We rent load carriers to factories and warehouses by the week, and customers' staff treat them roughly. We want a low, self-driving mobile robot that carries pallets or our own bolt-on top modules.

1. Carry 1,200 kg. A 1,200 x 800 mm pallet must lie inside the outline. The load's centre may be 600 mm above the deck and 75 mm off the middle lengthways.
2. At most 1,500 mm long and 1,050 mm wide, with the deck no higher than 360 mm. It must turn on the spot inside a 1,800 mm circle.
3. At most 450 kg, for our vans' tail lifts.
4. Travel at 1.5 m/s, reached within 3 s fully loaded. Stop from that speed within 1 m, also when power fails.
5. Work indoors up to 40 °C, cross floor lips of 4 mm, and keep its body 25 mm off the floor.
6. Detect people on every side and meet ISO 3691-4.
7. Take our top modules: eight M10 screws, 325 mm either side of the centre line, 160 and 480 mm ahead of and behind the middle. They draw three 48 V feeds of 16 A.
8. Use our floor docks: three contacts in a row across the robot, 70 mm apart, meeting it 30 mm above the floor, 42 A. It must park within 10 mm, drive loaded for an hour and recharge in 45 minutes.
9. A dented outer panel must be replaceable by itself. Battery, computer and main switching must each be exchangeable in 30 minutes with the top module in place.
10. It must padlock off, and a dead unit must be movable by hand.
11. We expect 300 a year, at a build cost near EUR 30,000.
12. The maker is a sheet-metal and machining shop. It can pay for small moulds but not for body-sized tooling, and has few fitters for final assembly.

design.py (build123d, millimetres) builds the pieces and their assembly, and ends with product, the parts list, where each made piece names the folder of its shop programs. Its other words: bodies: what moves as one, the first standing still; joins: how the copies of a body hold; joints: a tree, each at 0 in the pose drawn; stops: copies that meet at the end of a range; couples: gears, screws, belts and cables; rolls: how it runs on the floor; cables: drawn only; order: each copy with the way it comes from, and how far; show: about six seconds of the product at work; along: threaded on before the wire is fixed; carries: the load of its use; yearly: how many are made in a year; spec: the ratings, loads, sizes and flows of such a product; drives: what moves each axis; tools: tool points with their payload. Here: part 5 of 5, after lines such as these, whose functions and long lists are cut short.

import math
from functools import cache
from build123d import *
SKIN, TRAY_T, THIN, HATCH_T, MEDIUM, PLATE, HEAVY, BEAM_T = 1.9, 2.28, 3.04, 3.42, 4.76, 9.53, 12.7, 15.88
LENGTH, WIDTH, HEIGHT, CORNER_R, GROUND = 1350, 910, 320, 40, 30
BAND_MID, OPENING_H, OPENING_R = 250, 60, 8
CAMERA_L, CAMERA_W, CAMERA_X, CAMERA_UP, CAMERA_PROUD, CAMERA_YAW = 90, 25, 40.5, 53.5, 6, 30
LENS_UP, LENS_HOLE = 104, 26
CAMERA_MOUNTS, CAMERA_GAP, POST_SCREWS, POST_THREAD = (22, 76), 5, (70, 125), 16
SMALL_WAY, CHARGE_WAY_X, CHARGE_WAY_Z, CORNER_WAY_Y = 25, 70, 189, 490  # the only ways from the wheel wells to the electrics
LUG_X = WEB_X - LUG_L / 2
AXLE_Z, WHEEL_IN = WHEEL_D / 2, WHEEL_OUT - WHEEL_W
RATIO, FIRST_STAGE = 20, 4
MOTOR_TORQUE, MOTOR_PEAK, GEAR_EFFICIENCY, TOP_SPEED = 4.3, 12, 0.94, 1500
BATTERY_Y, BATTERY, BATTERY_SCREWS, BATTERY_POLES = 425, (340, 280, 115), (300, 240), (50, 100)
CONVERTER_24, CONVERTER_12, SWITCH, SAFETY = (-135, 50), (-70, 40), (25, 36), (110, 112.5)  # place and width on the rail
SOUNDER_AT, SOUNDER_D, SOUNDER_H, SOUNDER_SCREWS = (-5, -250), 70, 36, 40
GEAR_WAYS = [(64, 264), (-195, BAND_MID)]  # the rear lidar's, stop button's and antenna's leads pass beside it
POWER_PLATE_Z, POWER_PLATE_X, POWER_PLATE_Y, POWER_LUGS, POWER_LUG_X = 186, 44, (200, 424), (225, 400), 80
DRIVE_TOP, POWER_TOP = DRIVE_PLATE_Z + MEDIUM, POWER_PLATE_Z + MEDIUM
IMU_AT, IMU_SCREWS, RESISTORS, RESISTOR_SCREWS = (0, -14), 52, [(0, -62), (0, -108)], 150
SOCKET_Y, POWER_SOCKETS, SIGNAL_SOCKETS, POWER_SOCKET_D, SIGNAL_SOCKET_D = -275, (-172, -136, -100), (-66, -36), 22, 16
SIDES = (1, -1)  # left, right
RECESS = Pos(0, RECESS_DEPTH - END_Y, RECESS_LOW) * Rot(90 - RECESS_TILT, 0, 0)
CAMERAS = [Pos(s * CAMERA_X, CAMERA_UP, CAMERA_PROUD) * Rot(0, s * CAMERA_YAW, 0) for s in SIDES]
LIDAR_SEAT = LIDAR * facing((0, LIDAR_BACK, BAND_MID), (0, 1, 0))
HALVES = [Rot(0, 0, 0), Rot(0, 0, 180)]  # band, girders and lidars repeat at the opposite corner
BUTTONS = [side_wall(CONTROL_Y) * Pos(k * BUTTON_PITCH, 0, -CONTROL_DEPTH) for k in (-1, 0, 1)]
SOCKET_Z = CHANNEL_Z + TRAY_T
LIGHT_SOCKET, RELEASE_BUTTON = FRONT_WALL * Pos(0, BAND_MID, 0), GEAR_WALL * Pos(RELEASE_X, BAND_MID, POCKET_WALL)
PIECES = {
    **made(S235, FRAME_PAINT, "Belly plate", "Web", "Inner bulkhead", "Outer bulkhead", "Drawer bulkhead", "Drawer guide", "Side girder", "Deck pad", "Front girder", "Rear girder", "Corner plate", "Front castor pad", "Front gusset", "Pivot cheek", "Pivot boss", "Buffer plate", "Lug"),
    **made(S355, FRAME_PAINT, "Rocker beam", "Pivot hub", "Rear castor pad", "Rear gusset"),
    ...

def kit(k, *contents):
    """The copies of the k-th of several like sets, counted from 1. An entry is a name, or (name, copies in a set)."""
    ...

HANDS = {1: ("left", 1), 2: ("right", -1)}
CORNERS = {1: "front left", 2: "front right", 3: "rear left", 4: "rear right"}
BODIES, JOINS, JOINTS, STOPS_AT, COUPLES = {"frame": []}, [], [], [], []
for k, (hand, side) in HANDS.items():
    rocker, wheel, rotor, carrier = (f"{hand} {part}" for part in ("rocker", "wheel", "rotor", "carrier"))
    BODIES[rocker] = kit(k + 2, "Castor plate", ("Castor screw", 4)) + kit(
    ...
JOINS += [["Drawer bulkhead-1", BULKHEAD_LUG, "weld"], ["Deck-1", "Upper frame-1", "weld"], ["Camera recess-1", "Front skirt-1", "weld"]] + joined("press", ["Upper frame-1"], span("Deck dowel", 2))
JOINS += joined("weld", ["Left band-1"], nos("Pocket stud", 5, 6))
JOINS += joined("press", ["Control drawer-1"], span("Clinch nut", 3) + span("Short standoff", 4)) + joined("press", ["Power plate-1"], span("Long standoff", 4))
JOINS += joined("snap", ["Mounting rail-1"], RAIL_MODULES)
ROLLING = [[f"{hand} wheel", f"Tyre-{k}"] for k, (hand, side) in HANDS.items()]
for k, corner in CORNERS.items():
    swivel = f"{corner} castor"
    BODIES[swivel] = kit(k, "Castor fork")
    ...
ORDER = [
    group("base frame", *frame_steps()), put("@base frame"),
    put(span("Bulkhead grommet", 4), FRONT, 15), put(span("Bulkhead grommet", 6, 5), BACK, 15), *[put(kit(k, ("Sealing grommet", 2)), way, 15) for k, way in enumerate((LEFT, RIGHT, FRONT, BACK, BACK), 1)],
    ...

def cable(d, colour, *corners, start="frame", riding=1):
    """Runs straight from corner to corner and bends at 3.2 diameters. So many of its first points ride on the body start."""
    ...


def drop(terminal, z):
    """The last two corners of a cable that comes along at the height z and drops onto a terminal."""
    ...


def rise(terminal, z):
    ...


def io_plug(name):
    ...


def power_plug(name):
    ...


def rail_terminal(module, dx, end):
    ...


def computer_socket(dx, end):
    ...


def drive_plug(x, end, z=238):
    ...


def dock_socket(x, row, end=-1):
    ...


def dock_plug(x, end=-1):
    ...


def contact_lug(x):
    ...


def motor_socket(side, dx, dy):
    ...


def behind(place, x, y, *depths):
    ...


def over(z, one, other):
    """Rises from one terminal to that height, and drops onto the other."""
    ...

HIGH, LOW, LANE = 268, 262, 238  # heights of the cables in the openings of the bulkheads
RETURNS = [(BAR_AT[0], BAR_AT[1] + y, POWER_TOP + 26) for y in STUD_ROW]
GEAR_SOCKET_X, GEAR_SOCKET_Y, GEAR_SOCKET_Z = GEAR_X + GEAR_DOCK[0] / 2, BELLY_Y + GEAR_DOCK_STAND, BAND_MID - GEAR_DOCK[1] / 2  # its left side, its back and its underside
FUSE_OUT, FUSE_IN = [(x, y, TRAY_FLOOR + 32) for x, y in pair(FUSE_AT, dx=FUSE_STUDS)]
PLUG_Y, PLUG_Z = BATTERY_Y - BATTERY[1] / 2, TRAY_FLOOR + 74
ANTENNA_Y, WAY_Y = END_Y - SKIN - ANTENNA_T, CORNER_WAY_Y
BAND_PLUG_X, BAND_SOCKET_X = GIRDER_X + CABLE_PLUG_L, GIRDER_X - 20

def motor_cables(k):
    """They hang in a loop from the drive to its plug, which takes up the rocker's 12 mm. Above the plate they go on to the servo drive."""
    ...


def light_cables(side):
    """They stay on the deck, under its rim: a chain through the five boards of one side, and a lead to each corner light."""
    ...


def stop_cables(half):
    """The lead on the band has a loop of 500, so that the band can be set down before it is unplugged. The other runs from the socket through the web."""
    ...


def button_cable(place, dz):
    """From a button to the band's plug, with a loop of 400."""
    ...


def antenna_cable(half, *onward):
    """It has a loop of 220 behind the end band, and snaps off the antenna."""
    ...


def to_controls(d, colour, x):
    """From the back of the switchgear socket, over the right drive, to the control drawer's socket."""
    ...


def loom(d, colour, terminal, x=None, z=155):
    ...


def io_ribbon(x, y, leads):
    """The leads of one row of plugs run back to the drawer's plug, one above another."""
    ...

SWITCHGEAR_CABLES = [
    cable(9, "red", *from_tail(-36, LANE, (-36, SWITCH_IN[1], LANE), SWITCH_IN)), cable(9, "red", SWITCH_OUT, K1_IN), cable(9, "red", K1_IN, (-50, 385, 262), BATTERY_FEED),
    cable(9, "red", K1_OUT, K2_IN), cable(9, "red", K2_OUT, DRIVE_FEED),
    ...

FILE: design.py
POWER_CABLES = [
    cable(9, "red", *rise(dock_socket(BATTERY_POLES[0], 0, 1), 240), (GEAR_SOCKET_X, dock_socket(0, 0, 1)[1], 240)), cable(9, "black", *rise(dock_socket(BATTERY_POLES[1], 1, 1), RETURNS[1][2]), RETURNS[1]),
    cable(7, "red", (GEAR_SOCKET_X, 156, LANE), (62, 156, LANE), drive_plug(62, 1)), cable(7, "red", (-100, GEAR_SOCKET_Y, LANE), drive_plug(-100, 1)),
    cable(7, "black", RETURNS[0], (76, 180, LANE), drive_plug(76, 1)), cable(7, "black", RETURNS[0], (50, 190, 198), (-150, 190, 198), (-150, 150, LANE), drive_plug(-150, 1)),
    cable(7, "red", (GEAR_SOCKET_X, 183, 254), (58, 183, 254), (58, power_plug("supply")[1], 254), *drop(power_plug("supply"), 254)),
    cable(6, "red", (GEAR_SOCKET_X, 193, 244), (46, 193, 244), (46, power_plug("control")[1], 244), *drop(power_plug("control"), 244)), cable(7, "black", RETURNS[3], *drop(power_plug("return"), 231)),
    cable(3, "red", *rise(power_plug("precharge"), LOW), (40, power_plug("precharge")[1], LOW), (40, 193, LOW), (GEAR_SOCKET_X, 193, LOW)),
    cable(3, "green", *rise(power_plug("frame"), 212), (165, 320, 212), *drop((LUG_X - 3, POWER_LUGS[1], POWER_TOP + 1.5), 212)),
    cable(7, "red", *rise(contact_lug(-CHARGE_WAY_X), CHARGE_WAY_Z), *drop((-CHARGE_WAY_X, 175, GEAR_SOCKET_Z), CHARGE_WAY_Z)),
    cable(7, "black", *rise(contact_lug(CHARGE_WAY_X), CHARGE_WAY_Z), (CHARGE_WAY_X, 168, CHARGE_WAY_Z), RETURNS[0]),
    cable(7, "black", (GEAR_SOCKET_X, 180, 233), (42, 180, 233), (42, 250, 230), RETURNS[2]),
    *[cable(6, "grey", (side * 67, y, 221), (side * 110, y, 221), (side * 110, y + 36, LANE), drive_plug(side * 110, -1)) for side, (x, y) in zip(SIDES, RESISTORS)],
    *[cable(8, "orange", *rise(power_plug(f"out {k}"), HIGH), (lane, 165, HIGH), (lane, -165, HIGH), (lane, -216, z), *drop((x, SOCKET_Y, SOCKET_Z - 20), z))
      for k, (lane, x, z) in enumerate(zip((95, 106, 117), POWER_SOCKETS[::-1], (204, 194, 184)), 1)],
    cable(6, "orange", *rise(power_plug("converters"), HIGH), (84, 165, HIGH), (84, -160, HIGH), (84, -207, 190), (-110, -212, 190), *drop(dock_socket(-154, 2), 190)),
    *[cable(4, "red", *rise(dock_socket(x, 0), LANE), drive_plug(x, -1)) for x in (136, -136)],
    *motor_cables(1), *motor_cables(2)]
(REAR_STOP, REAR_STOP_ON), (FRONT_STOP, FRONT_STOP_ON) = map(stop_cables, HALVES)
SAFETY_CABLES = [
    cable(7, "yellow", *behind(LIDAR_SEAT, 0, 0, -20, -96), (250, -WAY_Y - 5, BAND_MID), (138, -WAY_Y - 5, BAND_MID), (138, -440, LANE), *drop(dock_socket(138, 2), LANE)),
    cable(7, "yellow", *behind(HALVES[1] * LIDAR_SEAT, 0, 0, -20, -96), (-250, WAY_Y, BAND_MID), (GEAR_WAYS[1][0], WAY_Y, BAND_MID), (GEAR_WAYS[1][0], 220, BAND_MID), (-178, 170, BAND_MID), *drop(dock_socket(-178, 0), BAND_MID)),
    cable(5, "yellow", *REAR_STOP), cable(5, "yellow", *REAR_STOP_ON, (150, WAY_Y, HIGH), (61, WAY_Y, HIGH), *drop(dock_socket(61, 2), HIGH)),
    cable(5, "yellow", *FRONT_STOP), cable(5, "yellow", *FRONT_STOP_ON, (-118, -WAY_Y, 234), *drop(dock_socket(-118, 2), 234)),
    *[cable(6, "yellow", *rise(dock_socket(x, 0), LANE), drive_plug(x, -1)) for x in (128, -128)],
    *[cable(4.5, "green", *over(BAND_MID, motor_socket(side, 5, -9), dock_socket(side * 165, 0))) for side in SIDES],
    to_controls(8, "yellow", -54), cable(6, "yellow", *over(215, (SIGNAL_SOCKETS[1], SOCKET_Y, SOCKET_Z - 20), dock_socket(-42, 2)))]
BRAKE_CABLES = [
    to_controls(6, "black", -84), to_controls(4, "red", -102), cable(5, "black", (-112, GEAR_SOCKET_Y, LOW), (-112, -40, LOW), *drop(motor_socket(-1, -10, -1), 252)),
    cable(4, "black", *over(BAND_MID, motor_socket(1, -5, -9), motor_socket(-1, -5, -9)))]
BUTTON_CABLES = [
    *[button_cable(place, dz) for place, dz in zip(BUTTONS, (4.5, 0, -4.5))],
    cable(5, "grey", (BAND_SOCKET_X, 3 - WAY_Y, BAND_MID - 3), (157, 3 - WAY_Y, BAND_MID - 3), (157, -440, LANE), *drop(dock_socket(157, 2), LANE)),
    cable(3, "grey", (BAND_SOCKET_X, 3 - WAY_Y, BAND_MID + 3), (178, 3 - WAY_Y, BAND_MID + 3), (178, -440, LANE), *drop(dock_socket(178, 0, 1), LANE))]
SIGNAL_CABLES = [
    cable(5, "violet", *rise(dock_socket(42, 0), 242), (40, -100, 242), *drop((IMU_AT[0] + 8, IMU_AT[1], DRIVE_TOP + 20), 248)),
    cable(5, "violet", (IMU_AT[0], IMU_AT[1] + 18, 222), (IMU_AT[0], 32, 222), (-45, 32, LANE)), cable(5, "violet", (45, 66, LANE), (-45, 66, LANE)),
    cable(5, "violet", *rise(dock_socket(140, 0, 1), LANE), drive_plug(140, 1)),
    cable(3, "grey", *rise(contact_lug(-1.6), CHARGE_WAY_Z), (-CHARGE_WAY_X, -112, CHARGE_WAY_Z), *drop(dock_socket(-CHARGE_WAY_X, 0), CHARGE_WAY_Z)),
    cable(3, "grey", *rise(contact_lug(1.6), 196), (CHARGE_WAY_X + 6, 100, 196), (CHARGE_WAY_X + 6, 125, CHARGE_WAY_Z), *drop(dock_socket(CHARGE_WAY_X + 6, 0, 1), CHARGE_WAY_Z)), to_controls(3, "grey", -94),
    cable(6, "blue", *over(215, (SIGNAL_SOCKETS[0], SOCKET_Y, SOCKET_Z - 20), dock_socket(SIGNAL_SOCKETS[0], 2))),
    antenna_cable(HALVES[0], (-154, -520, 236), (-154, -250, 230), *drop(dock_socket(-178, 2), 230)), antenna_cable(HALVES[1], (69, 480, 264), (69, 400, 264), (72, 340, HIGH), *drop(dock_socket(72, 1), HIGH)),
    cable(7, "white", *behind(LIGHT_SOCKET, 0, 0, 20, 55), (128, -510, LANE), *drop(dock_socket(128, 2), LANE)), *light_cables(1), *light_cables(-1)]
DRAWER_CABLES = [
    cable(9, "red", *over(152, (-110, PLUG_Y - 13, PLUG_Z), FUSE_IN)), cable(9, "red", *over(155, FUSE_OUT, dock_plug(BATTERY_POLES[0], 1))),
    cable(9, "black", *over(166, (-145, PLUG_Y - 13, PLUG_Z), dock_plug(BATTERY_POLES[1], 1))), cable(6, "violet", *over(145, (140, PLUG_Y - 7, PLUG_Z - 2), dock_plug(165, 1))),  # bus and wake lines
    *[cable(4, "black", *behind(RECESS * place, 0, 39, CAMERA_W, CAMERA_W + 8), (side * 16, -598, 155), *drop(computer_socket(70 + side * 16, -1), 155)) for side, place in zip(SIDES, CAMERAS)],
    cable(4, "black", *behind(RECESS, 0, LENS_UP, SKIN + CAMERA_GAP + 22, 42), (0, -592, 162), *drop(computer_socket(70, -1), 162)),
    loom(5, "red", rail_terminal(CONVERTER_24, -4, 1)), loom(7, "yellow", rail_terminal(SAFETY, -33, 1), -85, 168),
    loom(6, "orange", rail_terminal(CONVERTER_24, -19, 1)), loom(6, "blue", rail_terminal(SWITCH, -8, 1), 45, 160), *[loom(7, "yellow", rail_terminal(SAFETY, dx, 1)) for dx in (-25, -5, 15, 38)],
    cable(7, "black", *rise(computer_socket(40, 1), 140), (-30, -275, 145), *drop(dock_plug(-45), 155)), cable(4, "black", *rise(computer_socket(28, 1), 140), (-42, -275, 142), *drop(dock_plug(-65), 150)),
    cable(5, "orange", *rise(rail_terminal(CONVERTER_24, 15, 1), 150), *drop(rail_terminal(CONVERTER_12, 0, 1), 150)),
    cable(4, "red", *rise(rail_terminal(CONVERTER_24, 15, -1), 156), *drop(rail_terminal(SWITCH, -10, -1), 156)),
    cable(5, "red", *rise(rail_terminal(CONVERTER_24, 0, -1), 166), *drop(rail_terminal(SAFETY, -40, -1), 166)),
    cable(5, "red", *rise(rail_terminal(CONVERTER_24, -15, -1), 166), (-100, -408, 166), (115, -408, 166), *drop(io_plug("supply"), 166)),
    cable(5, "yellow", *rise(rail_terminal(CONVERTER_12, 0, -1), 148), *drop(computer_socket(0, 1), 148)),
    cable(4, "violet", *rise(io_plug("computer"), 135), *drop(computer_socket(95, -1), 135)),
    cable(4, "grey", *rise(io_plug("safety"), 146), *drop(rail_terminal(SAFETY, -4, -1), 146)),
    cable(3, "grey", (SOUNDER_AT[0] + SOUNDER_D / 2, SOUNDER_AT[1], 70), (49, SOUNDER_AT[1], 70), (49, -390, 80), *drop(io_plug("sounder"), 80)),
    cable(5, "blue", *rise(rail_terminal(SWITCH, 2, -1), 150), *drop(computer_socket(85, 1), 150)),
    cable(5, "blue", *rise(rail_terminal(SWITCH, 8, 1), 148), *drop(rail_terminal(SAFETY, -40, 1), 148)),
    cable(4, "grey", *rise(io_plug("pilot"), 139), (87, -392, 139), (-18, -392, 139), (-18, -240, 139), *drop(dock_plug(-75), 139)), loom(6, "blue", rail_terminal(SWITCH, -14, 1), -55, 161),
    *io_ribbon(170, -400, {"strip": "white", "bus": "violet"}),
    *io_ribbon(179, -508, {"mode": "grey", "start": "grey", **dict.fromkeys(("rear left", "rear right", "front left", "front right"), "white")})]

WHEEL_SPEED = round(math.degrees(TOP_SPEED / AXLE_Z))
SWIVELS = [f"{corner} castor" for corner in CORNERS.values()]
PAYLOAD = 1200
product = {
    "name": "Low-deck mobile robot for 1,200 kg",
    "yearly": 300,
    "pieces": PIECES,
    "bodies": BODIES,
    "joins": JOINS,
    "joints": JOINTS,
    "stops": STOPS_AT,
    "couples": COUPLES,
    "rolls": {"along": [0, -1, 0], "wheels": ROLLING, "driven_by": "left wheel"},  # both wheels drive, and it steers by the difference of their speeds
    "drives": [{"joint": f"{hand} wheel", "by": kit(k, "Stator", "Rotor"), "rated": round(MOTOR_TORQUE * RATIO * GEAR_EFFICIENCY), "peak": round(MOTOR_PEAK * RATIO * GEAR_EFFICIENCY), "speed": WHEEL_SPEED, "brake": True}
               for k, (hand, side) in HANDS.items()],
    "tools": [{"on": "Deck-1", "at": [0, 0, HEIGHT], "payload_kg": PAYLOAD}],
    # Rails
    #   48 V battery, 150 A at most: fuse of 150 A in its drawer, first pole of the disconnect, 25 mm2 to the first fuse block and to contactors K1 and K2 in series; all returns meet on the bus bar
    #     the start button's second contact has a pair of its own to the battery's self-powered wake input, and needs no rail; the dock's 24 V pilot and a charger's voltage wake it too
    #     the computer puts it to sleep by CAN, when asked or at a tenth of its charge
    #   48 V drives, behind K1 and K2: second fuse block, 60 A and 10 mm2 to each servo drive, 6 mm2 to each phase. Each takes 30 A rated and is held to 45 A from the battery, which gives peak torque up to 0.8 m/s
    #   48 V attachments, 48 A: fuse of 60 A, contactor K4, bolted inlet of the power board, three sockets fused at 20 A for 16 A. K4 closes first, and precharges the drives through 235 ohm, a diode and a fuse of 3 A
    #   48 V controls, 7 A: fuse of 30 A, second inlet of the power board, fuse of 10 A, converters. With drives and attachments the battery gives 2 x 45 + 48 + 7 = 145 A
    #   48 V charging, 42 A: both inlets meet behind their blocking diodes, and pass the second pole of the disconnect and a fuse of 60 A, so that the padlock shuts them out too
    #     dock: contacts under the belly, contactor K3, diode; the diode and K3 each keep the contacts dead
    #     hand charger: socket in the rear pocket, diode; it needs nothing that the robot powers, so it revives a flat battery
    #   24 V converter, 10 A: safety controller with lidars, brakes, contactors and attachment output, logic of both drives (red), Ethernet switch, release battery's charger (red), IO board with lights, sounder and bus
    #     the attachment's 24 V, 1 A has an output of the safety controller to itself, and two poles of its socket each way, so that a short there trips only that output
    #   12 V converter, 10 A: computer, which feeds the three cameras by USB
    #   the frame: earthed by the static strap, and tied to the return by 1 megohm on the power board (green)
    # Drivers and inputs
    #   each motor (orange), its Hall sensors and the encoder's first channel (green), and a braking resistor of 3.8 kW at 56 V (grey): its own servo drive. A full load stopped at peak torque returns 3.3 kW a side
    #     the servo drives hold the motors to 7.5 N m while they stop a reverse run, so that a high load doesn't lift the front castors
    #   lidars, both stop buttons, reset button and attachment stop lines, on two channels (yellow), and both channels of each encoder (green): safety controller, which picks the lidars' fields by speed and direction
    #   K1 to K4 (yellow): a safe output each, and the safety controller reads each mirror contact. It closes K3 only at standstill while the dock's pilot touches, and lets nothing drive until K3 has opened
    #   a lidar's trip: the drives ramp down, watched by the safety controller, which then takes off their torque (yellow) and drops the brakes; it does so at once if the ramp fails. A stop button also opens K1, K2 and K4
    #   brakes, 1.1 A each (black): two safe outputs of the safety controller, which open them at 24 V and then hold them at 12 V, so that they don't overheat the encoders on their backs
    #     their leads pass the release button. While that is held they hang on the release battery instead, whose feed passes the disconnect's auxiliary contact:
    #     so only a robot that is switched off can be pushed. In a live one the button drops the brakes, and its break contact, read by the safety controller, takes off the torque
    #   inertial unit, right drive, left drive and battery: one CAN bus (violet) from the IO board, which is linked to the computer
    #     the computer doesn't set off if the frame has pitched by over 0.5 degrees since the last stop, as it then rests on its rear buffers
    #   each corner light, the straight strips (white), sounder, two buttons and both pilots (grey): IO board; antennas: computer
    #     the names of the IO board's plugs are printed on it and on their leads
    # Each drawer plugs in at its back, so that it pulls out with no cable on it. The cores of one sheath are drawn as one cable, and the ties are left out
    "cables": SWITCHGEAR_CABLES + POWER_CABLES + SAFETY_CABLES + BRAKE_CABLES + BUTTON_CABLES + SIGNAL_CABLES + DRAWER_CABLES,
    "order": ORDER,
    "show": [{"light": True, "seconds": 0.5},
             {"move": {"left wheel": -270, "right wheel": -270}, "seconds": 1.5},
             {"move": dict.fromkeys(SWIVELS, 180), "seconds": 1},
             {"move": {"left wheel": 450, "right wheel": 450}, "seconds": 3}],
    "carries": [{"on": ["Deck-1"], "newtons": round(PAYLOAD * 9.81)}],
    "spec": {"size": [LENGTH, WIDTH, HEIGHT], "grams": 370000, "volts": 48},
}
